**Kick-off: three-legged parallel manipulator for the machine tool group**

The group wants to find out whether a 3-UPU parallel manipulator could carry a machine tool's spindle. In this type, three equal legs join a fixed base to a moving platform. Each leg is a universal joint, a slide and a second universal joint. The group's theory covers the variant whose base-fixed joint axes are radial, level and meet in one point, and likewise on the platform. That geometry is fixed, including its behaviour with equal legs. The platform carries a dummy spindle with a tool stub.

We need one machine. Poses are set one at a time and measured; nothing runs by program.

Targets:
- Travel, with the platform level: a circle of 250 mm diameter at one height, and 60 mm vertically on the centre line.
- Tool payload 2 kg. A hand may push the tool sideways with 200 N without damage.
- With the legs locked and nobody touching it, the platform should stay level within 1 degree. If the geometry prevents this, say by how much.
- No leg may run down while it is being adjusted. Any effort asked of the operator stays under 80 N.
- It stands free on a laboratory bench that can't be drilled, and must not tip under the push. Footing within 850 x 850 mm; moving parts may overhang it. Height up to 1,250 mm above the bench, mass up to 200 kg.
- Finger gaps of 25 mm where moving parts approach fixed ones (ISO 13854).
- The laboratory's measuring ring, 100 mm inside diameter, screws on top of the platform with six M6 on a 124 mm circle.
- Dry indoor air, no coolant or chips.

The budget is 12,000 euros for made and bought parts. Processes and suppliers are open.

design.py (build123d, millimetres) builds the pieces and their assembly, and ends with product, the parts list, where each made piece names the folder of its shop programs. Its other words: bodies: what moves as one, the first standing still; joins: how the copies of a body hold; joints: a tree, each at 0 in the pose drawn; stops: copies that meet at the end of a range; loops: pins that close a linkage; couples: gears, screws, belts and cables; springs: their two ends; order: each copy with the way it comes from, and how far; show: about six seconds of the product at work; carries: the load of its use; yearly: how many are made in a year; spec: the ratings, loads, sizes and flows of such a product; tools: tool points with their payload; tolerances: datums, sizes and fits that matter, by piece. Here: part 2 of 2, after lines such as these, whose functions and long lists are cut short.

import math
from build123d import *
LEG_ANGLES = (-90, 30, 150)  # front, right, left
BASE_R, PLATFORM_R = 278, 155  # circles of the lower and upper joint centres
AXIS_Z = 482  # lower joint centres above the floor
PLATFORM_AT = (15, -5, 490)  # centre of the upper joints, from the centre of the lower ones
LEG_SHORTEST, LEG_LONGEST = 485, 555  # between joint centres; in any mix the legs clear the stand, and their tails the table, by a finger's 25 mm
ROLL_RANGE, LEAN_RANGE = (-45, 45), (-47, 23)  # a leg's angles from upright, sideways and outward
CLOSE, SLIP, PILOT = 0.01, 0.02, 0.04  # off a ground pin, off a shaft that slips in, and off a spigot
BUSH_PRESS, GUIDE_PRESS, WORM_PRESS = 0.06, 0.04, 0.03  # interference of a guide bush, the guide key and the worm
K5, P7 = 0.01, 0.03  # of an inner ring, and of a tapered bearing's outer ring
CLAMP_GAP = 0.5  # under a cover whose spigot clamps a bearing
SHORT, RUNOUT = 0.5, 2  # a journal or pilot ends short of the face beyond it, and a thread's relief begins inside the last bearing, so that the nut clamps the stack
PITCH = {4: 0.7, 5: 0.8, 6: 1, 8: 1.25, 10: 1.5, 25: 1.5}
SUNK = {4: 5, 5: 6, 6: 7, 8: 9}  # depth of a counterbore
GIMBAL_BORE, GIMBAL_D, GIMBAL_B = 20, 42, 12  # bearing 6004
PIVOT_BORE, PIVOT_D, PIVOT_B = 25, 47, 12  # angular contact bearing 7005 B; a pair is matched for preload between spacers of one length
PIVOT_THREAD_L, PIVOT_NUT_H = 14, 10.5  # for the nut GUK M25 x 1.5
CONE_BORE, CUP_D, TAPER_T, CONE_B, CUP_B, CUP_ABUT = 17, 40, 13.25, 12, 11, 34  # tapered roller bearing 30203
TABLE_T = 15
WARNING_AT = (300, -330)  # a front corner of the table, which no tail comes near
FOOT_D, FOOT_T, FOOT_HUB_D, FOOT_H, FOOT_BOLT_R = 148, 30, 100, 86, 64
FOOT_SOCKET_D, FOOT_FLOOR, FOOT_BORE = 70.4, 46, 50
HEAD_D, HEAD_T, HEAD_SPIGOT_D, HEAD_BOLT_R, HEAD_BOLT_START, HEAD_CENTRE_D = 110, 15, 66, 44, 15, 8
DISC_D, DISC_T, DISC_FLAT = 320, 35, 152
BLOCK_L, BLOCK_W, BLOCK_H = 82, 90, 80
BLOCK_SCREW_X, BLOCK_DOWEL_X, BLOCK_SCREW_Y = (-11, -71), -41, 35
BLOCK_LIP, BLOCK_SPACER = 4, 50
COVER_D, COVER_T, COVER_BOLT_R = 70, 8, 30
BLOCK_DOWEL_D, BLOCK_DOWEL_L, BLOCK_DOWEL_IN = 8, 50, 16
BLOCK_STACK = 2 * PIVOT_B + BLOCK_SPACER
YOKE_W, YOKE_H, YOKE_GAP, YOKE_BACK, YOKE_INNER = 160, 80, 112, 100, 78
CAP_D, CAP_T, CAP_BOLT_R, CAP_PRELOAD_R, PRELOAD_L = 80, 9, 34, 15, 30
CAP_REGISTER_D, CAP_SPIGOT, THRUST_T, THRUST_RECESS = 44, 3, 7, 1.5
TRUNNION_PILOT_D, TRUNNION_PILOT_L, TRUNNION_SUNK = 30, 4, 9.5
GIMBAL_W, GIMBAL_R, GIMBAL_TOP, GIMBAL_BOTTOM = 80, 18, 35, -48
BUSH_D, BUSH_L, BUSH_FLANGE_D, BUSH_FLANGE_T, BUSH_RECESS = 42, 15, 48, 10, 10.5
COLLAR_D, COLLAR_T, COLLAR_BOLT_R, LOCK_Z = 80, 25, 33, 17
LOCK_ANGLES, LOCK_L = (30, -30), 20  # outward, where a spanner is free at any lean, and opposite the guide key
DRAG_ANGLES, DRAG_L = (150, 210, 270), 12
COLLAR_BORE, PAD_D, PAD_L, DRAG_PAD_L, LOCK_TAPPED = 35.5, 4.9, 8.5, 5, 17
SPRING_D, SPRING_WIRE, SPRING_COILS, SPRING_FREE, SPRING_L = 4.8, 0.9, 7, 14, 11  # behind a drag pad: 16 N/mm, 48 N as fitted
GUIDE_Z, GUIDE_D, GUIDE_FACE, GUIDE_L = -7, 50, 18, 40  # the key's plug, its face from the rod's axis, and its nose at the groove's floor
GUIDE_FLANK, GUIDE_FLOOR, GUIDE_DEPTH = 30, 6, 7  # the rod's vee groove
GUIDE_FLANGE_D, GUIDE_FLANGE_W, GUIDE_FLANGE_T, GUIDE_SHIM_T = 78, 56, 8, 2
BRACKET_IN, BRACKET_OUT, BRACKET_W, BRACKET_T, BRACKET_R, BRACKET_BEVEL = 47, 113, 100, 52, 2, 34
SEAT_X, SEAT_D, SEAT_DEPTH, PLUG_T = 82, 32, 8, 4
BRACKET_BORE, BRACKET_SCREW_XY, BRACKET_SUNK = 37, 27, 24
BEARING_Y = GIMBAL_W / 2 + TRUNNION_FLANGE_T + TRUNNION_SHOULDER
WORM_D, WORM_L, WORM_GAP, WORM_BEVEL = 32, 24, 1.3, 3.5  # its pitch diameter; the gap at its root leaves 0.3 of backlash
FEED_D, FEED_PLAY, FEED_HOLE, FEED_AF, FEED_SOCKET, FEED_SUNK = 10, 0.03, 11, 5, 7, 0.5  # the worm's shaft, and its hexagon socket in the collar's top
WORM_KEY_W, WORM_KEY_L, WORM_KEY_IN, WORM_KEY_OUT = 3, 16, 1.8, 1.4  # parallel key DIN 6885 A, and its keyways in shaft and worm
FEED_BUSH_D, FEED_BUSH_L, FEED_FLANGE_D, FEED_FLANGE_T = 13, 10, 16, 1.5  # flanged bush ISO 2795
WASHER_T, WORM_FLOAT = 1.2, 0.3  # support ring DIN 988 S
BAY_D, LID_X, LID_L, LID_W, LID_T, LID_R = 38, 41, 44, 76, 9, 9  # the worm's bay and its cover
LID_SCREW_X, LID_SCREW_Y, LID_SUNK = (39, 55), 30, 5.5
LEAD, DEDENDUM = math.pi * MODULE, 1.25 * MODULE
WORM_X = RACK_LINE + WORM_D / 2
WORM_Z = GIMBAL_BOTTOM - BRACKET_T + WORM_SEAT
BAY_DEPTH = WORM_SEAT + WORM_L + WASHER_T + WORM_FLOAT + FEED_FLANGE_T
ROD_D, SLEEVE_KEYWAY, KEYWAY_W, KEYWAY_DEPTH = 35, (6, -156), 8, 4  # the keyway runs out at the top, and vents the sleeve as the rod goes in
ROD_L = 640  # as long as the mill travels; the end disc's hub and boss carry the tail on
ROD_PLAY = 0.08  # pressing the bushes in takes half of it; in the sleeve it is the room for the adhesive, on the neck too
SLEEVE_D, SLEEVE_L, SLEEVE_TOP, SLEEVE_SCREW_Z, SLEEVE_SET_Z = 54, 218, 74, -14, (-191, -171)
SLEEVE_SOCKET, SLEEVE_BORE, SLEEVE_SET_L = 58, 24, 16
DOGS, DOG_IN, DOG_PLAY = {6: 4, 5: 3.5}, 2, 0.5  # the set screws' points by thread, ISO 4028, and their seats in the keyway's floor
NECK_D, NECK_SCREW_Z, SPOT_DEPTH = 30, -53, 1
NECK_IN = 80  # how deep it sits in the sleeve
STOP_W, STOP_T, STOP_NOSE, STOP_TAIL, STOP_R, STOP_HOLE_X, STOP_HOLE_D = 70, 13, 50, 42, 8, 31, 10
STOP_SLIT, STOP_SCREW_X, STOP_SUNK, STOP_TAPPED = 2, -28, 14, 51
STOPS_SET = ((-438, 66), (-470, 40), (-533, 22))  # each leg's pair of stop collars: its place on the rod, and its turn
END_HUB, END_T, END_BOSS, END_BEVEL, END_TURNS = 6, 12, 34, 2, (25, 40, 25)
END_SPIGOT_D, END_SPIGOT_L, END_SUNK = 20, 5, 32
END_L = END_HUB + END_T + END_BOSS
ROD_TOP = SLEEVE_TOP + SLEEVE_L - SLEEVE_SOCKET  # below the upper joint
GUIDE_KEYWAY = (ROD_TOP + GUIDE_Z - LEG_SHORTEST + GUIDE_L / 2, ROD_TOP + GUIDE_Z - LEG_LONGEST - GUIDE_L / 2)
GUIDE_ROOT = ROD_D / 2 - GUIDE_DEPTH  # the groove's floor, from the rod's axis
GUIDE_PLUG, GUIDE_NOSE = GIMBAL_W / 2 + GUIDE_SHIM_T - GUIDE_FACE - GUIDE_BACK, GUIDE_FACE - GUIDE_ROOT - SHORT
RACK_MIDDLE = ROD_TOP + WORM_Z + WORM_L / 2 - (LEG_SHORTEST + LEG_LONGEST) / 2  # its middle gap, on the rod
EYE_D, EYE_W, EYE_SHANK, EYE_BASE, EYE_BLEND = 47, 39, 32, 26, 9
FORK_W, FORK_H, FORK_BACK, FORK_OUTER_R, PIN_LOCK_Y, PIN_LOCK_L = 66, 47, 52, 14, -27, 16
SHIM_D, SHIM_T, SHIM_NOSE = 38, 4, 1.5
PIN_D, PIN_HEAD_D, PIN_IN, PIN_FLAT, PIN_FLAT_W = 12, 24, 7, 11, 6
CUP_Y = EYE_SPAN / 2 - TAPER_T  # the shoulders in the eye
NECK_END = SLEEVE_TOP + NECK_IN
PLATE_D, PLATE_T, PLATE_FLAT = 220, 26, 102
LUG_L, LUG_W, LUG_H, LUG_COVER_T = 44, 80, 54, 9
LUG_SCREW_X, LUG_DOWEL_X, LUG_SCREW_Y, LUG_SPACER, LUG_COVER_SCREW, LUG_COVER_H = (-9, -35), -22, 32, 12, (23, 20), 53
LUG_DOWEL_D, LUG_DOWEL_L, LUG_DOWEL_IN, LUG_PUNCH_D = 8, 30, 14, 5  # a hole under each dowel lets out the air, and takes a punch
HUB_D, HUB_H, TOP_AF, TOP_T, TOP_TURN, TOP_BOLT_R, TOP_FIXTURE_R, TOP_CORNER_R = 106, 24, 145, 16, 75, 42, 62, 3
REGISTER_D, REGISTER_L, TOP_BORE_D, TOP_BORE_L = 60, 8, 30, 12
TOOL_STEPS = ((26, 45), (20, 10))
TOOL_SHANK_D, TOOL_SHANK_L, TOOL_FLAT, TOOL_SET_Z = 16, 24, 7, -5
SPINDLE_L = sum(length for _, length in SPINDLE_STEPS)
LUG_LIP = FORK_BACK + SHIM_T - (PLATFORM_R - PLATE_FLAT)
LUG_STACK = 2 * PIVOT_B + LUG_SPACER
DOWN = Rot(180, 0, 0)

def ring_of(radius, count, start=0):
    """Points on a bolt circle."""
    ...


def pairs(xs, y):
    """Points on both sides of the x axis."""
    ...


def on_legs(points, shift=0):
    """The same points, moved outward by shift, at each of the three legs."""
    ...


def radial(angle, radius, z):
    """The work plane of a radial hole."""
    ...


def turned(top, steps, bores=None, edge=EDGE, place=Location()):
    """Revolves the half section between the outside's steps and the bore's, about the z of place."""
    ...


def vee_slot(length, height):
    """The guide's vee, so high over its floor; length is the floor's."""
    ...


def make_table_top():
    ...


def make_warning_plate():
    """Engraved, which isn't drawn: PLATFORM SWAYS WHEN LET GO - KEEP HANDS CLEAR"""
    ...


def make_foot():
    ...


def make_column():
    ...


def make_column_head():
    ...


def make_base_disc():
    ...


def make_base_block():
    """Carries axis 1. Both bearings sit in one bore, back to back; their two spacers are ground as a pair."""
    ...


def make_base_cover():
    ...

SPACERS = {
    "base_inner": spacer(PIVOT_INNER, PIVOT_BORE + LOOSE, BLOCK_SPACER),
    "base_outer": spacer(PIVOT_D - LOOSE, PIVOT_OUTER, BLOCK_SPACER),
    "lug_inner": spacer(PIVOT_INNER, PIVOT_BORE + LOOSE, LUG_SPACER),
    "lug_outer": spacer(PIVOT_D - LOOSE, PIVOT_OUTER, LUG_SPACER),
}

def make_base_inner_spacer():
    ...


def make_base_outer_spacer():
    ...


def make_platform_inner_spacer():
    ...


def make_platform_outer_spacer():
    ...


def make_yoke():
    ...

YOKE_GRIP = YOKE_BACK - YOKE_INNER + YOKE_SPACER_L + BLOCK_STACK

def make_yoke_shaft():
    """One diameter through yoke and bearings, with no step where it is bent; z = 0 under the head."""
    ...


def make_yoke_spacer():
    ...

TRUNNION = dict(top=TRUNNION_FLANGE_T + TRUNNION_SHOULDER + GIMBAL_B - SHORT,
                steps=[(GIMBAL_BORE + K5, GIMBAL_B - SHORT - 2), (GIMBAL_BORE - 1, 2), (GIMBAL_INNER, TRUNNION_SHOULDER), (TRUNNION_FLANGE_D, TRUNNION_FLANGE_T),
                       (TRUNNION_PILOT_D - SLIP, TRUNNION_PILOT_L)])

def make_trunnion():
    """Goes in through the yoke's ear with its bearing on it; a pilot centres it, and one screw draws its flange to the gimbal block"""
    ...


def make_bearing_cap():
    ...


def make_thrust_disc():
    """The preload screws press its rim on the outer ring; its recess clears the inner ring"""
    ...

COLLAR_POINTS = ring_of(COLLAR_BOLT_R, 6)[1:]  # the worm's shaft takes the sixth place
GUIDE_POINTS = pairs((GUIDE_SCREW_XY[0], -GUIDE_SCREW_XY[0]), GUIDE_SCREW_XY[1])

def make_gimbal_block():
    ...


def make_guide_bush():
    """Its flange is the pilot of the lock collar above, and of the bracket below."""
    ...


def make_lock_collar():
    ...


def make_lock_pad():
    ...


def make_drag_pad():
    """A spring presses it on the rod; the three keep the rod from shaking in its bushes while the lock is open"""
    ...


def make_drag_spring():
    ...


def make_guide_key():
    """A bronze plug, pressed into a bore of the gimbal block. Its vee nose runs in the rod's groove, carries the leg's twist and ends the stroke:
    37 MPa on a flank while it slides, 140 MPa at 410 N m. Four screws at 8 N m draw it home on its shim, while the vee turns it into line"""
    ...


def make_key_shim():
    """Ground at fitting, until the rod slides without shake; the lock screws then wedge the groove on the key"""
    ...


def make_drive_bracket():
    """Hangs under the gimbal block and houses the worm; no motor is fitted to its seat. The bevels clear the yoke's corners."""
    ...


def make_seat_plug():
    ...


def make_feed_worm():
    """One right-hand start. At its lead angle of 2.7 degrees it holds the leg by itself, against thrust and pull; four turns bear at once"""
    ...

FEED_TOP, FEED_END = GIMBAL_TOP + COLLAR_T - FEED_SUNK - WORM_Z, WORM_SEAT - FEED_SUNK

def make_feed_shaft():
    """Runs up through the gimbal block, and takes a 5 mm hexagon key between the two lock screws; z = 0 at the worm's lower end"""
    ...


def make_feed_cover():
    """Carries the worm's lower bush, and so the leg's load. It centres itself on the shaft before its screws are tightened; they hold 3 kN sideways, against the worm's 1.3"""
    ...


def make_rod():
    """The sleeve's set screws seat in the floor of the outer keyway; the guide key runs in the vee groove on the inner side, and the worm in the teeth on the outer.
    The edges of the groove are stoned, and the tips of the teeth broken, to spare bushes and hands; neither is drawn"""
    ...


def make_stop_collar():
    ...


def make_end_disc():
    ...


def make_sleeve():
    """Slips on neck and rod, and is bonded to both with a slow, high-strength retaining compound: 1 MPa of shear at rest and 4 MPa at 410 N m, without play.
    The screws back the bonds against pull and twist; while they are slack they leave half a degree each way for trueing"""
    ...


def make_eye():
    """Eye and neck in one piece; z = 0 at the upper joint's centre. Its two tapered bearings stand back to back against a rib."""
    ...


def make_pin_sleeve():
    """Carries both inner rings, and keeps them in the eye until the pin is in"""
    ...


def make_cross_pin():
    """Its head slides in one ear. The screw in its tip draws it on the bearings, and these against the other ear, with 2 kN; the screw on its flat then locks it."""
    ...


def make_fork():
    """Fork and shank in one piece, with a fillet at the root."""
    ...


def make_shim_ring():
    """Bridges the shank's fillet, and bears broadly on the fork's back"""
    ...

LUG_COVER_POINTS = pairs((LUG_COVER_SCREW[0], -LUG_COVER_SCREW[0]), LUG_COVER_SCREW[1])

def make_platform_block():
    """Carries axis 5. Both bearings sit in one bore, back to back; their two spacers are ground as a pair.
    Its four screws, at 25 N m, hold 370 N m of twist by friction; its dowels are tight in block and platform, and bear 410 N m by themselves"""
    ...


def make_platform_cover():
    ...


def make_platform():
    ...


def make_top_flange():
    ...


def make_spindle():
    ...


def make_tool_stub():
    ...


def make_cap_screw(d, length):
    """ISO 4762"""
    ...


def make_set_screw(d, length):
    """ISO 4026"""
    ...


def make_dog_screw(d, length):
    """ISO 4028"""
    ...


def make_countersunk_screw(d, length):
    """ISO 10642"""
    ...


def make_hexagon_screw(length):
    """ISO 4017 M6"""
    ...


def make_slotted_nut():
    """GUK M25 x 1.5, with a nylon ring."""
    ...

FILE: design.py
def make_nut():
    """ISO 4032 M4"""
    with BuildPart() as p:
        with BuildSketch():
            RegularPolygon(3.5, 6, major_radius=False)
            Circle(2, mode=Mode.SUBTRACT)
        extrude(amount=3.2)
    return p.part


def make_dowel(d, length):
    """ISO 2338"""
    with BuildPart() as p:
        turned(length, [(d, length)], edge=d / 10)
    return p.part


def make_feed_bush():
    """ISO 2795; z = 0 under its flange."""
    with BuildPart() as p:
        turned(FEED_FLANGE_T, [(FEED_FLANGE_D, FEED_FLANGE_T), (FEED_BUSH_D, FEED_BUSH_L - FEED_FLANGE_T)], [(FEED_D, FEED_BUSH_L)], edge=0.3)
    return p.part


def make_thrust_washer():
    """DIN 988 S"""
    with BuildPart() as p:
        turned(WASHER_T, [(FEED_FLANGE_D, WASHER_T)], [(FEED_D + 0.1, WASHER_T)], edge=0)
    return p.part


def make_parallel_key():
    """DIN 6885 A"""
    with BuildPart() as p:
        with BuildSketch():
            SlotOverall(WORM_KEY_L, WORM_KEY_W, rotation=90)
        extrude(amount=WORM_KEY_W)
    return p.part


NIPPLE_THREAD_L = 5.5


def make_grease_nipple():
    """DIN 71412 C M6 x 1; its head points along +y."""
    body_w, body_h, head_z, reach = 9, 12.5, 8, 14.3
    with BuildPart() as p:
        Box(body_w, body_w, body_h, align=(Align.CENTER, Align.CENTER, Align.MIN))
        Cylinder(3, NIPPLE_THREAD_L, align=(Align.CENTER, Align.CENTER, Align.MAX))
        turned(reach, [(6.5, 4, 1.2), (4.5, reach - 4, 0)], place=radial(90, 0, head_z).location)
    return p.part


def make_inner_ring(bore, outside, width):
    with BuildPart() as p:
        turned(width, [(bore + 0.32 * (outside - bore), width)], [(bore, width)], edge=0)
    return p.part


def make_outer_ring(bore, outside, width):
    """With its balls and shields."""
    wall = 0.32 * (outside - bore)
    with BuildPart() as p:
        turned(width, [(outside, width)], [(outside - wall, 0.3), (bore + wall + 0.1, width - 0.6), (outside - wall, 0.3)], edge=0)
    return p.part


RACE_R = (15.5, 18)  # of a 30203's outer ring, at its back and its front


def make_cup():
    """A tapered bearing's outer ring; z = 0 on its back."""
    with BuildPart() as p:
        Cylinder(CUP_D / 2, CUP_B, align=(Align.CENTER, Align.CENTER, Align.MIN))
        Cone(*RACE_R, CUP_B, align=(Align.CENTER, Align.CENTER, Align.MIN), mode=Mode.SUBTRACT)
    return p.part


def make_cone():
    """Its inner ring with rollers and cage, as it lies in the outer ring."""
    start, rib_r, rib_h = TAPER_T - CONE_B, 13, 1
    small, large = (RACE_R[0] + (RACE_R[1] - RACE_R[0]) * z / CUP_B - SLIP for z in (start, CUP_B))
    with BuildPart() as p:
        with BuildSketch(Plane.XZ) as half:
            Polygon((CONE_BORE / 2, start), (small, start), (large, CUP_B), (large, TAPER_T - rib_h), (rib_r, TAPER_T - rib_h), (rib_r, TAPER_T), (CONE_BORE / 2, TAPER_T), align=None)
        revolve(half.sketch, Axis.Z)
    return p.part


# ---- Pose: each leg's angles and length follow from where the platform stands
def leg_pose(angle):
    out, across, up = (Rot(0, 0, -angle) * Pos(PLATFORM_AT)).position + Vector(PLATFORM_R - BASE_R, 0, 0)
    return math.degrees(math.atan2(-across, up)), math.degrees(math.atan2(out, math.hypot(across, up))), math.hypot(out, across, up)


ROLLS, LEANS, LENGTHS = zip(*map(leg_pose, LEG_ANGLES))
BASE = Pos(0, 0, AXIS_Z + BLOCK_H / 2)  # the base disc's underside
PLATFORM = Pos(0, 0, AXIS_Z + LUG_H / 2) * Pos(PLATFORM_AT)  # the platform's underside
FLANGE = PLATFORM * Pos(0, 0, PLATE_T) * Rot(0, 0, TOP_TURN)
NOSE = PLATFORM * Rot(0, 0, TOP_TURN + 180)
BLOCKS = [Rot(0, 0, a) * Pos(DISC_FLAT, 0, AXIS_Z) for a in LEG_ANGLES]
YOKES = [f * Pos(BASE_R - DISC_FLAT, 0, 0) * Rot(roll, 0, 0) for f, roll in zip(BLOCKS, ROLLS)]
GIMBALS = [f * Rot(0, lean, 0) for f, lean in zip(YOKES, LEANS)]
EYES = [f * Pos(0, 0, length) for f, length in zip(GIMBALS, LENGTHS)]
FORKS = [f * Rot(0, -lean, 0) for f, lean in zip(EYES, LEANS)]
LUGS = [f * Rot(-roll, 0, 0) * Pos(PLATE_FLAT - PLATFORM_R, 0, 0) for f, roll in zip(FORKS, ROLLS)]
COLLARS = [f * Pos(0, 0, GIMBAL_TOP) for f in GIMBALS]
BRACKETS = [f * Pos(0, 0, GIMBAL_BOTTOM) for f in GIMBALS]
SLEEVES = [f * Pos(0, 0, -SLEEVE_TOP) for f in EYES]
RODS = [f * Pos(0, 0, -ROD_TOP) for f in EYES]
STOPS = [f * Pos(0, 0, z - n * STOP_T) * Rot(0, 0, turn) for f, (z, turn) in zip(RODS, STOPS_SET) for n in (0, 1)]
ENDS = [f * Pos(0, 0, -ROD_L) * Rot(0, 0, turn) for f, turn in zip(RODS, END_TURNS)]
LIDS = [f * Pos(0, 0, -BRACKET_T) for f in BRACKETS]
WORM_TURNS = [180 - 360 * ((length - ROD_TOP + RACK_MIDDLE - WORM_Z) / LEAD + 0.5) for length in LENGTHS]  # brings a gap of the worm to a tooth of the rack
WORMS = [f * Pos(WORM_X, 0, WORM_Z) * Rot(0, 0, turn % 360) for f, turn in zip(GIMBALS, WORM_TURNS)]
SIDES = (90, -90)


def at(angle, radius, z=0):
    """A place on a radial line, its z pointing outward."""
    return radial(angle, radius, z).location


if __name__ == "__main__":
    table_top, foot, column, column_head, base_disc = make_table_top(), make_foot(), make_column(), make_column_head(), make_base_disc()
    base_block, base_cover, base_inner_spacer, base_outer_spacer = make_base_block(), make_base_cover(), make_base_inner_spacer(), make_base_outer_spacer()
    yoke, yoke_shaft, yoke_spacer, trunnion, bearing_cap, thrust_disc = make_yoke(), make_yoke_shaft(), make_yoke_spacer(), make_trunnion(), make_bearing_cap(), make_thrust_disc()
    gimbal_block, guide_bush, lock_collar, lock_pad, guide_key = make_gimbal_block(), make_guide_bush(), make_lock_collar(), make_lock_pad(), make_guide_key()
    drive_bracket, seat_plug, rod, stop_collar, sleeve, drag_pad = make_drive_bracket(), make_seat_plug(), make_rod(), make_stop_collar(), make_sleeve(), make_drag_pad()
    eye, pin_sleeve, shim_ring, cross_pin, fork = make_eye(), make_pin_sleeve(), make_shim_ring(), make_cross_pin(), make_fork()
    platform_block, platform_cover, lug_inner_spacer, lug_outer_spacer = make_platform_block(), make_platform_cover(), make_platform_inner_spacer(), make_platform_outer_spacer()
    platform, top_flange, spindle, tool_stub, end_disc = make_platform(), make_top_flange(), make_spindle(), make_tool_stub(), make_end_disc()
    feed_worm, feed_shaft, feed_cover, key_shim, drag_spring = make_feed_worm(), make_feed_shaft(), make_feed_cover(), make_key_shim(), make_drag_spring()
    feed_bush, thrust_washer, worm_key, grease_nipple = make_feed_bush(), make_thrust_washer(), make_parallel_key(), make_grease_nipple()
    gimbal_inner, gimbal_outer = make_inner_ring(GIMBAL_BORE, GIMBAL_D, GIMBAL_B), make_outer_ring(GIMBAL_BORE, GIMBAL_D, GIMBAL_B)
    pivot_inner, pivot_outer = make_inner_ring(PIVOT_BORE, PIVOT_D, PIVOT_B), make_outer_ring(PIVOT_BORE, PIVOT_D, PIVOT_B)
    cone, cup, warning_plate = make_cone(), make_cup(), make_warning_plate()
    screw = {size: make_cap_screw(*size) for size in ((4, 12), (4, 16), (4, 30), (5, 20), (5, 35), (6, 12), (6, 25), (6, 40), (6, 55), (8, 35), (8, 40), (10, 60))}
    set_m4, dog_m5, dog_m6 = make_set_screw(4, 8), make_dog_screw(5, SLEEVE_SET_L), make_dog_screw(6, SLEEVE_SET_L)
    lock_screw, drag_screw, pin_end_screw, nut_m4, pivot_nut = make_hexagon_screw(LOCK_L), make_hexagon_screw(DRAG_L), make_countersunk_screw(5, 16), make_nut(), make_slotted_nut()
    block_dowel, lug_dowel = make_dowel(BLOCK_DOWEL_D, BLOCK_DOWEL_L), make_dowel(LUG_DOWEL_D, LUG_DOWEL_L)
    block_seats, lug_seats = (BLOCK_LIP, BLOCK_LIP + PIVOT_B + BLOCK_SPACER), (LUG_LIP, LUG_LIP + PIVOT_B + LUG_SPACER)
    rod_r, dog_top, key_face = (ROD_D - ROD_PLAY) / 2, ROD_D / 2 - KEYWAY_DEPTH - DOG_IN + SLEEVE_SET_L, GIMBAL_W / 2 + GUIDE_SHIM_T

    assembly = Compound(children=[
        Location() * table_top,  # Table top-1
        Pos(*WARNING_AT, TABLE_T) * warning_plate,  # Warning plate-1
        Pos(0, 0, TABLE_T) * foot,  # Foot-1
        Pos(0, 0, TABLE_T + FOOT_FLOOR) * column,  # Column-1
        BASE * column_head,  # Column head-1
        BASE * base_disc,  # Base disc-1
        *[Pos(x, y, TABLE_T + FOOT_T - SUNK[8]) * screw[8, 35] for x, y in ring_of(FOOT_BOLT_R, 8)],  # Foot screw
        *[BASE * Pos(x, y, DISC_T - SUNK[6]) * screw[6, 40] for x, y in ring_of(HEAD_BOLT_R, 8, HEAD_BOLT_START)],  # Disc screw
        *[f * base_block for f in BLOCKS],  # Base block
        *[f * Pos(x, y, BLOCK_H / 2 + DISC_T - SUNK[8]) * screw[8, 40] for f in BLOCKS for x, y in pairs(BLOCK_SCREW_X, BLOCK_SCREW_Y)],  # Base block screw
        *[f * Pos(x, y, BLOCK_H / 2 - BLOCK_DOWEL_IN) * block_dowel for f in BLOCKS for x, y in pairs([BLOCK_DOWEL_X], BLOCK_SCREW_Y)],  # Base dowel
        *[f * at(180, x) * pivot_outer for f in BLOCKS for x in block_seats],  # Base bearing outer ring
        *[f * at(180, x) * pivot_inner for f in BLOCKS for x in block_seats],  # Base bearing inner ring
        *[f * at(180, BLOCK_LIP + PIVOT_B) * base_outer_spacer for f in BLOCKS],  # Base outer spacer
        *[f * at(180, BLOCK_LIP + PIVOT_B) * base_inner_spacer for f in BLOCKS],  # Base inner spacer
        *[f * at(180, BLOCK_L + CLAMP_GAP) * base_cover for f in BLOCKS],  # Base cover
        *[f * at(180, BLOCK_L + CLAMP_GAP + COVER_T) * Pos(x, y) * screw[4, 16] for f in BLOCKS for x, y in ring_of(COVER_BOLT_R, 4, 45)],  # Base cover screw
        *[f * at(180, BLOCK_LIP + BLOCK_STACK) * pivot_nut for f in BLOCKS],  # Yoke locknut
        *[f * yoke for f in YOKES],  # Yoke
        *[f * at(0, -YOKE_INNER) * yoke_shaft for f in YOKES],  # Yoke shaft
        *[f * at(180, YOKE_BACK) * yoke_spacer for f in YOKES],  # Yoke spacer
        *[f * at(side, BEARING_Y) * gimbal_outer for f in YOKES for side in SIDES],  # Gimbal bearing outer ring
        *[f * at(side, BEARING_Y) * gimbal_inner for f in YOKES for side in SIDES],  # Gimbal bearing inner ring
        *[f * at(side, BEARING_Y + GIMBAL_B + THRUST_T) * DOWN * thrust_disc for f in YOKES for side in SIDES],  # Thrust disc
        *[f * at(side, YOKE_W / 2) * bearing_cap for f in YOKES for side in SIDES],  # Bearing cap
        *[f * at(side, YOKE_W / 2 + CAP_T - SUNK[4]) * Pos(x, y) * screw[4, 16] for f in YOKES for side in SIDES for x, y in ring_of(CAP_BOLT_R, 8)],  # Cap screw
        *[f * at(side, BEARING_Y + GIMBAL_B + THRUST_T + PRELOAD_L) * Pos(x, y) * screw[4, PRELOAD_L] for f in YOKES for side in SIDES for x, y in ring_of(CAP_PRELOAD_R, 4, 45)],  # Preload screw
        *[f * at(side, YOKE_W / 2 + CAP_T) * Pos(x, y) * nut_m4 for f in YOKES for side in SIDES for x, y in ring_of(CAP_PRELOAD_R, 4, 45)],  # Preload locknut
        *[f * gimbal_block for f in GIMBALS],  # Gimbal block
        *[f * at(side, GIMBAL_W / 2) * trunnion for f in GIMBALS for side in SIDES],  # Trunnion
        *[f * at(side, GIMBAL_W / 2 + TRUNNION["top"] - TRUNNION_SUNK) * screw[8, 35] for f in GIMBALS for side in SIDES],  # Trunnion screw
        *[place * guide_bush for upper, lower in zip(COLLARS, BRACKETS) for place in (upper, lower * DOWN)],  # Guide bush
        *[f * lock_collar for f in COLLARS],  # Lock collar
        *[f * Pos(x, y, COLLAR_T - SUNK[4]) * screw[4, 30] for f in COLLARS for x, y in COLLAR_POINTS],  # Collar screw
        *[f * at(a, rod_r, LOCK_Z) * lock_pad for f in COLLARS for a in LOCK_ANGLES],  # Lock pad
        *[f * at(a, rod_r + PAD_L + LOCK_L, LOCK_Z) * lock_screw for f in COLLARS for a in LOCK_ANGLES],  # Lock screw
        *[f * at(a, rod_r, LOCK_Z) * drag_pad for f in COLLARS for a in DRAG_ANGLES],  # Drag pad
        *[f * at(a, rod_r + DRAG_PAD_L, LOCK_Z) * drag_spring for f in COLLARS for a in DRAG_ANGLES],  # Drag spring
        *[f * at(a, rod_r + DRAG_PAD_L + SPRING_L + DRAG_L, LOCK_Z) * drag_screw for f in COLLARS for a in DRAG_ANGLES],  # Drag screw
        *[f * at(0, -key_face, GUIDE_Z) * guide_key for f in GIMBALS],  # Guide key
        *[f * at(180, key_face, GUIDE_Z) * key_shim for f in GIMBALS],  # Key shim
        *[f * at(180, key_face + GUIDE_FLANGE_T, GUIDE_Z) * Pos(x, y) * screw[6, 25] for f in GIMBALS for x, y in GUIDE_POINTS],  # Key screw
        *[f * at(180, key_face + GUIDE_FLANGE_T, GUIDE_Z) * grease_nipple for f in GIMBALS],  # Grease nipple
        *[f * drive_bracket for f in BRACKETS],  # Drive bracket
        *[f * Pos(x, y, BRACKET_SUNK - BRACKET_T) * DOWN * screw[6, 40] for f in BRACKETS for x, y in pairs((BRACKET_SCREW_XY, -BRACKET_SCREW_XY), BRACKET_SCREW_XY)],  # Bracket screw
        *[f * Pos(SEAT_X, 0, -SEAT_DEPTH) * seat_plug for f in BRACKETS],  # Seat plug
        *[f * Pos(SEAT_X, 0, PLUG_T - SEAT_DEPTH) * screw[4, 12] for f in BRACKETS],  # Plug screw
        *[f * feed_worm for f in WORMS],  # Feed worm
        *[f * feed_shaft for f in WORMS],  # Feed shaft
        *[f * at(0, FEED_D / 2 - WORM_KEY_IN, WORM_L / 2) * worm_key for f in WORMS],  # Worm key
        *[f * Pos(0, 0, z) * thrust_washer for f in WORMS for z in (WORM_L, -WASHER_T)],  # Thrust washer
        *[f * place * feed_bush for f in LIDS for place in (Pos(WORM_X, 0, BAY_DEPTH) * DOWN, Pos(WORM_X, 0, LID_T))],  # Feed bush
        *[f * feed_cover for f in LIDS],  # Feed cover
        *[f * Pos(x, y, LID_SUNK) * DOWN * screw[5, 20] for f in LIDS for x, y in pairs(LID_SCREW_X, LID_SCREW_Y)],  # Feed cover screw
        *[f * rod for f in RODS],  # Rod
        *[f * stop_collar for f in STOPS],  # Stop collar
        *[f * Pos(STOP_SCREW_X, 0, -STOP_T / 2) * at(-90, STOP_W / 2 - STOP_SUNK) * screw[5, 35] for f in STOPS],  # Stop screw
        *[f * end_disc for f in ENDS],  # End disc
        *[f * Pos(0, 0, END_SUNK - END_L) * DOWN * screw[8, 40] for f in ENDS],  # End screw
        *[f * sleeve for f in SLEEVES],  # Sleeve
        *[f * at(0, dog_top, SLEEVE_SET_Z[0]) * dog_m6 for f in SLEEVES],  # Sleeve set screw
        *[f * at(0, dog_top, SLEEVE_SET_Z[1]) * dog_m5 for f in SLEEVES],  # Sleeve second set screw
        *[f * at(a, SLEEVE_D / 2 - SPOT_DEPTH, SLEEVE_SCREW_Z) * screw[5, 20] for f in SLEEVES for a in (0, 180)],  # Sleeve screw
        *[f * eye for f in EYES],  # Eye
        *[f * at(0, (NECK_D - ROD_PLAY) / 2 - SPOT_DEPTH, NECK_SCREW_Z) * screw[4, 12] for f in EYES],  # Neck screw
        *[f * at(side, CUP_Y) * cup for f in EYES for side in SIDES],  # Eye bearing outer ring
        *[f * at(side, CUP_Y) * cone for f in EYES for side in SIDES],  # Eye bearing inner ring
        *[f * at(90, 0) * pin_sleeve for f in FORKS],  # Pin sleeve
        *[f * fork for f in FORKS],  # Fork
        *[f * at(90, 0) * cross_pin for f in FORKS],  # Cross pin
        *[f * at(90, FORK_W / 2) * pin_end_screw for f in FORKS],  # Pin end screw
        *[f * Pos(0, PIN_LOCK_Y, PIN_FLAT + PIN_LOCK_L) * screw[4, PIN_LOCK_L] for f in FORKS],  # Pin screw
        *[f * at(180, FORK_BACK) * shim_ring for f in FORKS],  # Shim ring
        *[f * platform_block for f in LUGS],  # Platform block
        *[f * at(180, x) * pivot_outer for f in LUGS for x in lug_seats],  # Platform bearing outer ring
        *[f * at(180, x) * pivot_inner for f in LUGS for x in lug_seats],  # Platform bearing inner ring
        *[f * at(180, LUG_LIP + PIVOT_B) * lug_outer_spacer for f in LUGS],  # Platform outer spacer
        *[f * at(180, LUG_LIP + PIVOT_B) * lug_inner_spacer for f in LUGS],  # Platform inner spacer
        *[f * at(180, LUG_LIP + LUG_STACK) * pivot_nut for f in LUGS],  # Fork locknut
        *[f * at(180, LUG_L + CLAMP_GAP) * platform_cover for f in LUGS],  # Platform cover
        *[f * at(180, LUG_L + CLAMP_GAP + LUG_COVER_T - SUNK[4]) * Pos(x, y) * screw[4, 12] for f in LUGS for x, y in LUG_COVER_POINTS],  # Platform cover screw
        *[f * Pos(x, y, LUG_H / 2 + PLATE_T - SUNK[8]) * screw[8, 35] for f in LUGS for x, y in pairs(LUG_SCREW_X, LUG_SCREW_Y)],  # Platform screw
        *[f * Pos(x, y, LUG_H / 2 - LUG_DOWEL_IN) * lug_dowel for f in LUGS for x, y in pairs([LUG_DOWEL_X], LUG_SCREW_Y)],  # Platform dowel
        PLATFORM * platform,  # Platform-1
        FLANGE * top_flange,  # Top flange-1
        *[FLANGE * Pos(x, y, HUB_H + TOP_T) * screw[6, 55] for x, y in ring_of(TOP_BOLT_R, 4, 45)],  # Flange screw
        *[FLANGE * Pos(x, y, HUB_H + TOP_T) * screw[6, 12] for x, y in ring_of(TOP_FIXTURE_R, 6)],  # Fixture screw
        FLANGE * Pos(0, 0, HUB_H + TOP_T - TOP_BORE_L) * screw[10, 60],  # Draw screw-1
        NOSE * spindle,  # Spindle-1
        NOSE * Pos(0, 0, -SPINDLE_L) * tool_stub,  # Tool stub-1
        NOSE * at(0, TOOL_FLAT + 8, -SPINDLE_L - TOOL_SET_Z) * set_m4,  # Tool set screw-1
    ])


# ---- The product
LEGS = ("front", "right", "left")
STEEL, BRIGHT, BLACK, BLACKENED = "steel", "aluminium", "black anodised", "blackened steel"
ALU, C45, ALLOY, S355, FREE, BRONZE = "aluminium 6061-T6", "steel C45", "alloy steel 42CrMo4", "structural steel S355", "free-cutting steel 11SMnPb30", "phosphor bronze"
MADE = {
    "Table top": ("mild steel S235", "black paint"), "Warning plate": (ALU, BLACK), "Foot": (S355, STEEL), "Column": (S355, STEEL), "Column head": (S355, STEEL), "Base disc": (S355, STEEL),
    "Base block": (ALU, BRIGHT), "Base cover": (ALU, BRIGHT), "Base inner spacer": (C45, STEEL), "Base outer spacer": (FREE, STEEL),
    "Yoke": (ALU, BLACK), "Yoke shaft": (ALLOY, STEEL), "Yoke spacer": (C45, STEEL), "Trunnion": (ALLOY, BLACKENED), "Bearing cap": (FREE, STEEL), "Thrust disc": (C45, STEEL),
    "Gimbal block": (ALU, BLACK), "Guide bush": (BRONZE, "bronze"), "Lock collar": (FREE, STEEL), "Lock pad": ("brass C360", "brass"), "Guide key": (BRONZE, "black paint"),
    "Key shim": (C45, BLACKENED), "Drag spring": ("spring steel", STEEL), "Feed worm": (BRONZE, "bronze"), "Feed shaft": (ALLOY, BLACKENED), "Feed cover": (C45, BLACKENED),
    "Drive bracket": (ALU, BLACK), "Seat plug": (ALU, BLACK), "Rod": (ALLOY, STEEL), "Stop collar": (C45, STEEL), "End disc": (C45, STEEL),
    "Drag pad": ("acetal (POM)", "white plastic"), "Sleeve": (ALU, BRIGHT),
    "Eye": (ALLOY, BLACKENED), "Pin sleeve": (ALLOY, STEEL), "Shim ring": (C45, STEEL), "Cross pin": (ALLOY, BLACKENED), "Fork": (ALLOY, BLACKENED),
    "Platform block": (ALU, BRIGHT), "Platform cover": (ALU, BRIGHT), "Platform inner spacer": (C45, STEEL), "Platform outer spacer": (FREE, STEEL),
    "Platform": (ALU, BRIGHT), "Top flange": (C45, STEEL), "Spindle": (C45, STEEL), "Tool stub": (C45, STEEL),
}
BOUGHT = {  # screws get thread locker, the drag screws too, but for the lock, stop, preload and fixture screws
    "Foot screw": "ISO4762 M8x35", "Disc screw": "ISO4762 M6x40", "Base block screw": "ISO4762 M8x40", "Base dowel": "ISO2338 8x50", "Base cover screw": "ISO4762 M4x16",
    "Trunnion screw": "ISO4762 M8x35", "Cap screw": "ISO4762 M4x16", "Preload screw": "ISO4762 M4x30", "Preload locknut": "ISO4032 M4", "Collar screw": "ISO4762 M4x30",
    "Lock screw": "ISO4017 M6x20", "Drag screw": "ISO4017 M6x12", "Key screw": "ISO4762 M6x25", "Feed cover screw": "ISO4762 M5x20",
    "Bracket screw": "ISO4762 M6x40", "Plug screw": "ISO4762 M4x12", "Stop screw": "ISO4762 M5x35",
    "Sleeve screw": "ISO4762 M5x20", "Neck screw": "ISO4762 M4x12", "Pin screw": "ISO4762 M4x16", "Pin end screw": "ISO10642 M5x16",
    "Platform cover screw": "ISO4762 M4x12", "Platform screw": "ISO4762 M8x35", "Platform dowel": "ISO2338 8x30", "Flange screw": "ISO4762 M6x55",
    "Fixture screw": "ISO4762 M6x12", "End screw": "ISO4762 M8x40", "Draw screw": "ISO4762 M10x60", "Tool set screw": "ISO4026 M4x8",
    "Gimbal bearing inner ring": "BEARING 6004", "Gimbal bearing outer ring": "BEARING 6004",
}
PLATED = ("Preload screw", "Plug screw", "Stop screw", "Sleeve screw", "Pin screw", "Pin end screw", "Flange screw", "Fixture screw")

CATALOGUE = {  # name, material and grams
    **{f"{where} bearing {ring} ring": ("angular contact ball bearing 7005 B-2RS, matched for light preload, 25 x 47 x 12", "bearing steel 100Cr6", grams)
       for where in ("Base", "Platform") for ring, grams in (("inner", 24), ("outer", 47))},
    **{f"Eye bearing {ring} ring": ("tapered roller bearing 30203, 17 x 40 x 13.25", "bearing steel 100Cr6", grams) for ring, grams in (("inner", 48), ("outer", 28))},
    **{f"{where} locknut": ("self-locking slotted nut GUK M25 x 1.5", C45, 42) for where in ("Yoke", "Fork")},
    "Sleeve set screw": ("dog point set screw ISO 4028 M6 x 16", ALLOY, 3), "Sleeve second set screw": ("dog point set screw ISO 4028 M5 x 16", ALLOY, 2),
    "Feed bush": ("flanged sintered bronze bush ISO 2795, 10 x 13 x 10", "sintered bronze", 4), "Thrust washer": ("hardened support ring DIN 988 S 10 x 16 x 1.2", "spring steel", 1),
    "Worm key": ("parallel key DIN 6885 A 3 x 3 x 16", C45, 1), "Grease nipple": ("grease nipple DIN 71412 C M6 x 1", FREE, 9),
}


def thread(male, d, start, end, axis=(0, 0, 1)):
    return [{"male": male, "d": d, "pitch": PITCH[d], "from": [start * v for v in axis], "to": [end * v for v in axis]}]


def pivot_thread(stack, axis):
    """On the end of a shaft whose nut bears at stack along that axis."""
    return thread(True, PIVOT_BORE, stack - RUNOUT + 2 * PITCH[PIVOT_BORE], stack - RUNOUT + PIVOT_THREAD_L, axis)


THREADS = {"Yoke shaft": pivot_thread(YOKE_GRIP, (0, 0, -1)), "Fork": pivot_thread(FORK_BACK + SHIM_T + LUG_STACK, (-1, 0, 0)),
           **{f"{where} locknut": thread(False, PIVOT_BORE, 0, PIVOT_NUT_H) for where in ("Yoke", "Fork")},
           "Grease nipple": thread(True, 6, 0, -NIPPLE_THREAD_L),
           **{name: thread(True, d, 0, d / 2 - SLEEVE_SET_L) for name, d in zip(("Sleeve set screw", "Sleeve second set screw"), DOGS)}}
PIECES = {**{name: {"folder": name.lower().replace(" ", "_"), "material": material, "finish": finish} for name, (material, finish) in MADE.items()},
          **{name: {"bought": standard, **({"finish": "zinc steel"} if name in PLATED else {})} for name, standard in BOUGHT.items()},
          **{name: {"bought": sold_as, "material": material, "finish": {ALLOY: BLACKENED, "sintered bronze": "bronze"}.get(material, STEEL), "grams": grams} for name, (sold_as, material, grams) in CATALOGUE.items()}}
PER_LEG = {  # copies on one leg, by the body that carries them
    "frame": {"Base block": 1, "Base block screw": 4, "Base dowel": 2, "Base bearing outer ring": 2, "Base outer spacer": 1, "Base cover": 1, "Base cover screw": 4},
    "yoke": {"Yoke": 1, "Yoke shaft": 1, "Yoke spacer": 1, "Base bearing inner ring": 2, "Base inner spacer": 1, "Yoke locknut": 1, "Gimbal bearing outer ring": 2,
             "Thrust disc": 2, "Bearing cap": 2, "Cap screw": 16, "Preload screw": 8, "Preload locknut": 8},
    "gimbal": {"Gimbal block": 1, "Trunnion": 2, "Trunnion screw": 2, "Gimbal bearing inner ring": 2, "Guide bush": 2, "Lock collar": 1, "Collar screw": 5, "Lock pad": 2, "Lock screw": 2,
               "Drag pad": 3, "Drag spring": 3, "Drag screw": 3, "Guide key": 1, "Key shim": 1, "Key screw": 4, "Grease nipple": 1, "Drive bracket": 1, "Bracket screw": 4,
               "Seat plug": 1, "Plug screw": 1, "Feed bush": 2, "Feed cover": 1, "Feed cover screw": 4},
    "worm": {"Feed worm": 1, "Feed shaft": 1, "Worm key": 1, "Thrust washer": 2},
    "leg": {"Rod": 1, "Stop collar": 2, "Stop screw": 2, "End disc": 1, "End screw": 1, "Sleeve": 1, "Sleeve set screw": 1, "Sleeve second set screw": 1, "Sleeve screw": 2, "Neck screw": 1,
            "Eye": 1, "Eye bearing outer ring": 2},
    "fork": {"Fork": 1, "Cross pin": 1, "Pin screw": 1, "Pin end screw": 1, "Shim ring": 1, "Pin sleeve": 1, "Eye bearing inner ring": 2, "Platform bearing inner ring": 2,
             "Platform inner spacer": 1, "Fork locknut": 1},
    "platform": {"Platform block": 1, "Platform bearing outer ring": 2, "Platform outer spacer": 1, "Platform cover": 1, "Platform cover screw": 4, "Platform screw": 4, "Platform dowel": 2},
}
COUNT = {name: count for body in PER_LEG.values() for name, count in body.items()}


def numbered(name, count, first=0):
    return [f"{name}-{first + n + 1}" for n in range(count)]


def of(k, *names):
    """The copies of these pieces on leg k."""
    return [copy for name in names for copy in numbered(name, COUNT[name], k * COUNT[name])]


def point(frame, x=0, y=0, z=0):
    return list((frame * Pos(x, y, z)).position)


def way(frame, x=0, y=0, z=0):
    return list((frame * Pos(x, y, z)).position - frame.position)


def put(copies, direction, travel):
    return {"put": copies, "from": direction, "travel": travel}


def rings(k, where, n):
    return [of(k, f"{where} bearing {ring} ring")[n] for ring in ("inner", "outer")]


def leg_joins(k):
    pressed = [("Gimbal block", "Guide bush"), ("Base block", "Base dowel"), ("Platform block", "Platform dowel"),  # the dowels are m6 in H7, tapped in
               ("Yoke shaft", "Base bearing inner ring"), ("Fork", "Platform bearing inner ring"), ("Eye", "Eye bearing outer ring"), ("Pin sleeve", "Eye bearing inner ring"),
               ("Gimbal block", "Guide key"), ("Feed shaft", "Feed worm")]
    return [*([copy, of(k, host)[0], "press"] for host, name in pressed for copy in of(k, name)),
            *([ring, trunnion, "press"] for ring, trunnion in zip(of(k, "Gimbal bearing inner ring"), of(k, "Trunnion"))),
            *([bush, host, "press"] for bush, host in zip(of(k, "Feed bush"), of(k, "Drive bracket", "Feed cover"))),
            *([dowel, "Platform-1", "press"] for dowel in of(k, "Platform dowel")),
            *([copy, *of(k, "Sleeve"), "glue"] for copy in of(k, "Rod", "Eye")),
            *([collar, *of(k, "Rod"), "clamp"] for collar in of(k, "Stop collar"))]


def leg_joints(k):
    """Only the slide is an input, wound by its worm; the pivots follow it through the loops. At 4 N m each, the two lock screws hold 1.5 kN between them.
    At the corners of the slides' travel a leg leans 35 degrees inward or 9 outward, and 4 more if the platform sags."""
    side, roll, lean = LEGS[k], [end - ROLLS[k] for end in ROLL_RANGE], [end - LEANS[k] for end in LEAN_RANGE]
    lock = [of(k, "Lock pad")[0], *of(k, "Rod")]  # while it is open, the worm holds by its own friction
    # The pivots have no stops of their own: these are the angles through which their pieces are clear
    return [{"name": f"{side} yoke", "type": "hinge", "on": "frame", "moves": f"{side} yoke", "at": point(YOKES[k]), "axis": way(YOKES[k], x=1), "range": roll},
            {"name": f"{side} gimbal", "type": "hinge", "on": f"{side} yoke", "moves": f"{side} gimbal", "at": point(YOKES[k]), "axis": way(YOKES[k], y=1), "range": lean},
            {"name": f"{side} slide", "type": "slide", "on": f"{side} gimbal", "moves": f"{side} leg", "at": point(GIMBALS[k]), "axis": way(GIMBALS[k], z=1),
             "range": [LEG_SHORTEST - LENGTHS[k], LEG_LONGEST - LENGTHS[k]], "holds_by": lock},
            {"name": f"{side} worm", "type": "hinge", "on": f"{side} gimbal", "moves": f"{side} worm", "at": point(WORMS[k]), "axis": way(WORMS[k], z=-1),
             "range": [(end - LENGTHS[k]) * 360 / LEAD for end in (LEG_SHORTEST, LEG_LONGEST)], "holds_by": lock},
            {"name": f"{side} eye", "type": "hinge", "on": f"{side} leg", "moves": f"{side} fork", "at": point(EYES[k]), "axis": way(EYES[k], y=-1), "range": lean}]


def yoke_steps(k):
    """Yoke, shaft and bearing block are built on the bench, and hung under the base disc."""
    out, back = way(YOKES[k], x=1), way(YOKES[k], x=-1)
    return [{"group": f"{LEGS[k]} yoke", "steps": [
        {"put": of(k, "Yoke")}, put(of(k, "Yoke shaft"), out, 280), put(of(k, "Yoke spacer"), back, 140), put(of(k, "Base block"), back, 120),
        put(rings(k, "Base", 0), back, 110), put(of(k, "Base inner spacer", "Base outer spacer"), back, 100), put(rings(k, "Base", 1), back, 50),
        put(of(k, "Yoke locknut"), back, 30), put(of(k, "Base cover"), back, 30), put(of(k, "Base cover screw"), back, 30), put(of(k, "Base dowel"), UP, 30)]},
        put([f"@{LEGS[k]} yoke"], UNDER, 60), put(of(k, "Base block screw"), UP, 60)]


def eye_bearing_steps(k):
    """The tapered bearings come apart. Each outer ring is pressed into the eye, which lies on its other side. One inner ring is pressed on the pin sleeve outside the eye;
    the other follows once the sleeve is through, with a stepped anvil under the sleeve's end, so that no force goes through the rollers."""
    side, other_side = way(EYES[k], y=1), way(EYES[k], y=-1)
    outer, inner = of(k, "Eye bearing outer ring"), of(k, "Eye bearing inner ring")
    return [put(outer[:1], side, 20), put(outer[1:], other_side, 20),
            {"group": f"{LEGS[k]} pin sleeve", "steps": [{"put": of(k, "Pin sleeve")}, put(inner[:1], side, 20)]},
            put([f"@{LEGS[k]} pin sleeve"], side, 45), put(inner[1:], other_side, 20)]


def leg_group(k):
    """A whole leg is built on the bench. The rod goes in from below with the worm lying in its teeth. Once its key is set and its lock is tight, eye, sleeve and rod are put together wet,
    with their screws slack. In the half hour before the adhesive grips, the gimbal block is clamped on a surface plate and the eye on gauge blocks, and a dial gauge on a test bar
    through the eye shows the two cross pivots parallel within 0.02 in 100, whatever the errors of groove and holes. The leg cures there for a day; then the screws are tightened."""
    f, worm = GIMBALS[k], WORMS[k]
    up, down, out, back = way(f, z=1), way(f, z=-1), way(f, x=1), way(f, x=-1)
    return {"group": f"{LEGS[k]} leg", "steps": [
        {"put": of(k, "Gimbal block")}, put(of(k, "Guide bush")[:1], up, 40), put(of(k, "Guide bush")[1:], down, 40), put(of(k, "Lock collar"), up, 20), put(of(k, "Collar screw"), up, 40),
        {"group": f"{LEGS[k]} bracket", "steps": [{"put": of(k, "Drive bracket")}, put(of(k, "Feed bush")[:1], down, 55), put(of(k, "Seat plug"), up, 15), put(of(k, "Plug screw"), up, 20)]},
        put([f"@{LEGS[k]} bracket"], down, 20), put(of(k, "Bracket screw"), down, 70),
        {"group": f"{LEGS[k]} rod", "steps": [
            {"put": of(k, "Rod")},
            {"group": f"{LEGS[k]} worm", "steps": [{"put": of(k, "Feed shaft")}, put(of(k, "Worm key"), way(worm, x=1), 10), put(of(k, "Feed worm"), down, 40),
                                                   put(of(k, "Thrust washer")[:1], up, 130), put(of(k, "Thrust washer")[1:], down, 15)]},
            put([f"@{LEGS[k]} worm"], out, 20)]},
        put([f"@{LEGS[k]} rod"], down, 380),
        {"group": f"{LEGS[k]} cover", "steps": [{"put": of(k, "Feed cover")}, put(of(k, "Feed bush")[1:], up, 15)]},
        put([f"@{LEGS[k]} cover"], down, 20), put(of(k, "Feed cover screw"), down, 30),
        put(of(k, "Key shim"), back, 10), put(of(k, "Guide key"), back, 40), put(of(k, "Grease nipple"), back, 15), put(of(k, "Key screw"), back, 30),
        *(put([of(k, f"{kind} {part}")[n]], way(f * at(a, 0), z=1), 30)
          for kind, angles, parts in (("Lock", LOCK_ANGLES, ("pad", "screw")), ("Drag", DRAG_ANGLES, ("pad", "spring", "screw"))) for n, a in enumerate(angles) for part in parts),
        {"group": f"{LEGS[k]} eye", "steps": [
            {"put": of(k, "Eye")}, *eye_bearing_steps(k),
            put(of(k, "Neck screw"), out, 20), put(of(k, "Sleeve"), down, 85), put(of(k, "Sleeve screw")[:1], out, 25), put(of(k, "Sleeve screw")[1:], back, 25)]},
        put([f"@{LEGS[k]} eye"], up, 65), put(of(k, "Sleeve set screw", "Sleeve second set screw"), out, 20),
        *(put([collar], down, 230) for collar in of(k, "Stop collar")), put(of(k, "Stop screw"), way(STOPS[2 * k], y=-1), 55),
        put(of(k, "End disc"), down, 15), put(of(k, "End screw"), down, 60)]}


def gimbal_steps(k):
    """The leg goes into its yoke from outside; each trunnion has its bearing pressed on at the bench, and slips in through its ear."""
    steps = [leg_group(k), put([f"@{LEGS[k]} leg"], way(YOKES[k], x=1), 130)]
    for n, side in enumerate((way(YOKES[k], y=1), way(YOKES[k], y=-1))):
        trunnion = of(k, "Trunnion")[n]
        steps += [{"group": f"{trunnion} set", "steps": [{"put": [trunnion]}, put(rings(k, "Gimbal", n), side, 20)]}, put([f"@{trunnion} set"], side, 50),
                  put([of(k, "Trunnion screw")[n]], side, 60), put([of(k, "Thrust disc")[n]], side, 20), put([of(k, "Bearing cap")[n]], side, 15),
                  put(of(k, "Cap screw")[8 * n:8 * n + 8], side, 25)]
        for m in range(4 * n, 4 * n + 4):  # each preload screw goes in with its locknut run on
            screw, nut = of(k, "Preload screw")[m], of(k, "Preload locknut")[m]
            steps += [{"group": f"{screw} set", "steps": [{"put": [screw]}, put([nut], [-v for v in side], 20)]}, put([f"@{screw} set"], side, 20)]
    return steps


def fork_steps(k):
    """A fork gets its block and bearings, and is screwed under the platform. The bare block has been aimed there with a test bar, and its dowel holes reamed through both."""
    back = way(FORKS[k], x=-1)
    return [{"group": f"{LEGS[k]} fork", "steps": [
        {"put": of(k, "Fork")}, put(of(k, "Shim ring"), back, 65), put(of(k, "Platform block"), back, 65),
        put(rings(k, "Platform", 0), back, 60), put(of(k, "Platform inner spacer", "Platform outer spacer"), back, 50), put(rings(k, "Platform", 1), back, 30),
        put(of(k, "Fork locknut"), back, 20), put(of(k, "Platform cover"), back, 20), put(of(k, "Platform cover screw"), back, 20)]},
        put([f"@{LEGS[k]} fork"], UNDER, 30), put(of(k, "Platform dowel"), UP, 45), put(of(k, "Platform screw"), UP, 50)]


def platform_steps():
    """The platform is built whole on the bench, and brought to the front leg. It hangs from a hoist by its top flange until the other legs are in, one after the other."""
    return [{"group": "platform", "steps": [
        {"put": ["Platform-1"]}, *(step for k in range(3) for step in fork_steps(k)),
        put(["Top flange-1"], UP, 20), put(numbered("Flange screw", 4), UP, 65), put(numbered("Fixture screw", 6), UP, 20),
        {"group": "spindle", "steps": [{"put": ["Spindle-1"]}, put(["Tool stub-1"], UNDER, 30), put(["Tool set screw-1"], way(NOSE, x=1), 15)]},
        put(["@spindle"], UNDER, 160), put(["Draw screw-1"], UP, 80)]},
        put(["@platform"], way(FORKS[0], x=-1), 70)]


def pin_steps(k):
    f = FORKS[k]
    return [put(of(k, "Cross pin"), way(f, y=-1), 70), put(of(k, "Pin end screw"), way(f, y=1), 20), put(of(k, "Pin screw"), way(f, z=1), 20)]


def platform_to(x, y, z, seconds=1.2):
    goal = Pos(PLATFORM_AT) * Pos(x, y, z)
    lengths = [((Rot(0, 0, -a) * goal).position + Vector(PLATFORM_R - BASE_R, 0, 0)).length for a in LEG_ANGLES]
    return {"move": {f"{side} worm": round((new - old) * 360 / LEAD) for side, new, old in zip(LEGS, lengths, LENGTHS)}, "seconds": seconds}


def fit(spot, size, position=None):
    return {"at": spot, "size": size, "ra": 0.8, **({"position": position} if position else {})}


def flank(spot):
    """A sliding face of the guide; the key's shim takes up its place."""
    return {"at": spot, "place": 0.05, "ra": 0.8}


def bored(datums, *seats, dowels=(), position=0.04, more=()):
    """The tolerances of a piece whose bores and dowel holes set an axis."""
    return {"general": "ISO 2768-mK", "datums": datums,
            "features": [*({"at": seat, "size": "H7", "position": position, "ra": 1.6} for seat in seats), *({"at": list(spot), "size": "H7", "position": 0.03} for spot in dowels), *more]}


def paired(kind):
    """The tolerances of a spacer that is ground in one holding with its mate."""
    (d, length), (bore, _) = SPACERS[kind]["steps"][0], SPACERS[kind]["bores"][0]
    return {"general": "ISO 2768-mK", "datums": [[(d + bore) / 4, 0, 0]], "features": [{"at": [(d + bore) / 4, 0, length], "place": 0.005}]}


UP, UNDER = [0, 0, 1], [0, 0, -1]
FLANK_X, FLANK_Y = GUIDE_ROOT + GUIDE_DEPTH / 2, vee_slot(GUIDE_L, GUIDE_DEPTH / 2)[1] / 2  # half way up a flank of the guide

# No motor, sensor or cable is fitted. To set a leg, open the two outer screws in its collar, wind its worm with a 5 mm hexagon key on a ratchet (clockwise lengthens it, 4.71 mm a turn),
# measure with a caliper from collar to sleeve, and lock it again. The worm holds the leg meanwhile, and nobody need hold the platform.
# Under the worst standing twist a leg slides with 1.8 kN, which takes 7 N m at the key: 47 N on a lever of 150 mm. Key, groove, bushes and worm get lithium grease with MoS2.
product = {
    "name": "3-UPU parallel manipulator, set by hand",
    "yearly": 1,  # a laboratory's prototype
    "pieces": {name: {**piece, **({"threads": THREADS[name]} if name in THREADS else {})} for name, piece in PIECES.items()},
    "bodies": {"frame": ["Table top-1"],
               **{f"{side} {body}": of(k, *PER_LEG[body]) for k, side in enumerate(LEGS) for body in ("yoke", "gimbal", "worm", "leg", "fork")},
               "platform": ["Platform-1", "Top flange-1", "Draw screw-1", "Spindle-1", "Tool stub-1", "Tool set screw-1", *numbered("Flange screw", 4), *numbered("Fixture screw", 6),
                            *(copy for k in range(3) for copy in of(k, *PER_LEG["platform"]))]},
    "joins": [["Warning plate-1", "Table top-1", "glue"], ["Column-1", "Foot-1", "weld"], ["Column head-1", "Column-1", "weld"],  # MAG: a fillet on the hub, a bevel seam at the neck
              *(join for k in range(3) for join in leg_joins(k))],
    "joints": [*(joint for k in range(3) for joint in leg_joints(k)),
               {"name": "front fork", "type": "hinge", "on": "front fork", "moves": "platform", "at": point(FORKS[0]), "axis": way(FORKS[0], x=-1), "range": [end - ROLLS[0] for end in ROLL_RANGE]}],
    "loops": [{"between": [f"{LEGS[k]} fork", "platform"], "at": point(LUGS[k], x=-x), "axis": way(FORKS[k], x=1)}  # one hinge like the front fork's, with its range, closed at each of its two bearings
              for k in (1, 2) for x in (LUG_LIP + PIVOT_B / 2, LUG_LIP + LUG_STACK - PIVOT_B / 2)],
    "couples": [{"follows": f"{side} slide", "drive": f"{side} worm", "ratio": LEAD / 360, "between": of(k, "Rod", "Feed worm")} for k, side in enumerate(LEGS)],
    "springs": [{"copy": copy, "from": [f"{side} gimbal", point(seat)], "to": [f"{side} gimbal", point(seat, z=SPRING_L)]} for k, side in enumerate(LEGS)
                for copy, seat in zip(of(k, "Drag spring"), (COLLARS[k] * at(a, (ROD_D - ROD_PLAY) / 2 + DRAG_PAD_L, LOCK_Z) for a in DRAG_ANGLES))],
    "stops": [{"joint": f"{side} slide", "at": end - LENGTHS[k], "between": of(k, "Rod", "Guide key")} for k, side in enumerate(LEGS) for end in (LEG_SHORTEST, LEG_LONGEST)],
    "tools": [{"on": "Tool stub-1", "at": point(NOSE, z=-SPINDLE_L - sum(length for _, length in TOOL_STEPS)), "payload_kg": 2}],
    "order": [{"put": ["Table top-1"]}, put(["Warning plate-1"], UP, 20),
              {"group": "column", "steps": [{"put": ["Foot-1"]}, put(["Column-1"], UP, 50), put(["Column head-1"], UP, 20)]},
              put(["@column"], UP, 20), put(numbered("Foot screw", 8), UP, 50), put(["Base disc-1"], UP, 45), put(numbered("Disc screw", 8), UP, 55),
              *(step for k in range(3) for step in yoke_steps(k)),
              *gimbal_steps(0), *platform_steps(), *pin_steps(0), *(step for k in (1, 2) for step in gimbal_steps(k) + pin_steps(k))],
    # With equal legs this layout is singular. Let go and nudged, the platform swings aside until the legs' spring holds it: up to 57 mm and 5.5 degrees there, 32 mm at the ends of the travel.
    "show": [platform_to(60, 0, 20), platform_to(40, -90, 10), platform_to(80, 60, 0), platform_to(10, 0, 40), platform_to(0, 0, 0)],
    "carries": [{"on": ["Tool stub-1"], "newtons": 20}],
    "tolerances": {
        "Base disc": bored([[DISC_FLAT / 2, 0, 0], [HEAD_SPIGOT_D / 2, 0, DISC_T / 2]], dowels=[(x, y, DISC_T / 2) for x, y in on_legs(pairs([BLOCK_DOWEL_X], BLOCK_SCREW_Y), DISC_FLAT)]),
        "Base block": bored([[-BLOCK_L / 2, BLOCK_SCREW_Y / 2, BLOCK_H / 2], [0, 0, PIVOT_D / 2 + 5]], [-BLOCK_L / 2, 0, PIVOT_D / 2],
                            dowels=[(x, y, (BLOCK_H - BLOCK_DOWEL_IN) / 2) for x, y in pairs([BLOCK_DOWEL_X], BLOCK_SCREW_Y)]),
        "Yoke": bored([[-YOKE_BACK, 0, YOKE_H / 4], [5 - YOKE_BACK, 0, PIVOT_BORE / 2]], *([0, side * (BEARING_Y + GIMBAL_B / 2), GIMBAL_D / 2] for side in (1, -1))),
        "Gimbal block": bored([[COLLAR_BOLT_R / 2, COLLAR_BOLT_R / 2 + 10, GIMBAL_TOP], [BUSH_D / 2, 0, 0]], *([0, side * (GIMBAL_W - TRUNNION_PILOT_L) / 2, TRUNNION_PILOT_D / 2] for side in (1, -1)),
                              more=[fit([-GIMBAL_W / 2 + 10, GUIDE_D / 2, GUIDE_Z], "H6", 0.04)]),
        "Guide key": bored([[GUIDE_D / 2 + 2, 0, 0], [(GUIDE_D + GUIDE_PRESS) / 2, 0, GUIDE_PLUG / 2]],
                           more=[fit([(GUIDE_D + GUIDE_PRESS) / 2, 0, GUIDE_PLUG / 2], "h6"), *(flank([side * FLANK_Y, 0, GUIDE_PLUG + GUIDE_FACE - FLANK_X]) for side in (1, -1))]),
        "Rod": bored([[0, ROD_D / 3, 0], [0, (ROD_D - ROD_PLAY) / 2, -SLEEVE_SOCKET / 2]],
                     more=[fit([0, (ROD_D - ROD_PLAY) / 2, -SLEEVE_SOCKET / 2], "h6"), *(flank([-FLANK_X, side * FLANK_Y, sum(GUIDE_KEYWAY) / 2]) for side in (1, -1))]),
        "Sleeve": bored([[0, SLEEVE_D / 2 - 4, -SLEEVE_L], [0, ROD_D / 2, SLEEVE_SOCKET / 2 - SLEEVE_L]], [0, ROD_D / 2, SLEEVE_SOCKET / 2 - SLEEVE_L], [0, NECK_D / 2, -NECK_IN / 2], position=0.1),
        "Feed worm": bored([[0, FEED_D, 0], [0, FEED_D / 2, WORM_L / 2]], [0, FEED_D / 2, WORM_L / 2]),
        "Feed shaft": bored([[0, FEED_D / 4, -FEED_END], [0, (FEED_D - FEED_PLAY) / 2, FEED_TOP / 2]],
                            more=[fit([0, (FEED_D + WORM_PRESS) / 2, WORM_L / 2], "h6"), fit([0, (FEED_D - FEED_PLAY) / 2, FEED_TOP / 2], "h6")]),
        "Eye": bored([[0, EYE_W / 2, 2 - EYE_BASE], [0, 0, CUP_ABUT / 2]], *([0, side * (CUP_Y + CUP_B / 2), (CUP_D - P7) / 2] for side in (1, -1)), position=0.02,
                     more=[fit([0, (NECK_D - ROD_PLAY) / 2, NECK_IN / 2 - NECK_END], "h6")]),
        "Platform block": bored([[-LUG_L / 2, LUG_SCREW_Y / 2, LUG_H / 2], [0, LUG_SCREW_Y, 0]], [-LUG_L / 2, 0, PIVOT_D / 2],
                                dowels=[(x, y, (LUG_H - LUG_DOWEL_IN) / 2) for x, y in pairs([LUG_DOWEL_X], LUG_SCREW_Y)]),
        "Platform": bored([[PLATE_FLAT / 2, 0, 0], [REGISTER_D / 2, 0, PLATE_T / 2]], dowels=[(x, y, PLATE_T / 2) for x, y in on_legs(pairs([LUG_DOWEL_X], LUG_SCREW_Y), PLATE_FLAT)]),
        "together": [["Platform", "Platform block"]],
        **{f"{where} {ring} spacer": paired(f"{kind}_{ring}") for where, kind in (("Base", "base"), ("Platform", "lug")) for ring in ("inner", "outer")}},
    "spec": {"grams": 159000,
             "loads": [{"on": "Tool stub-1", "newtons": 200, "way": [1, 0, 0]}]},  # a hand's push
}
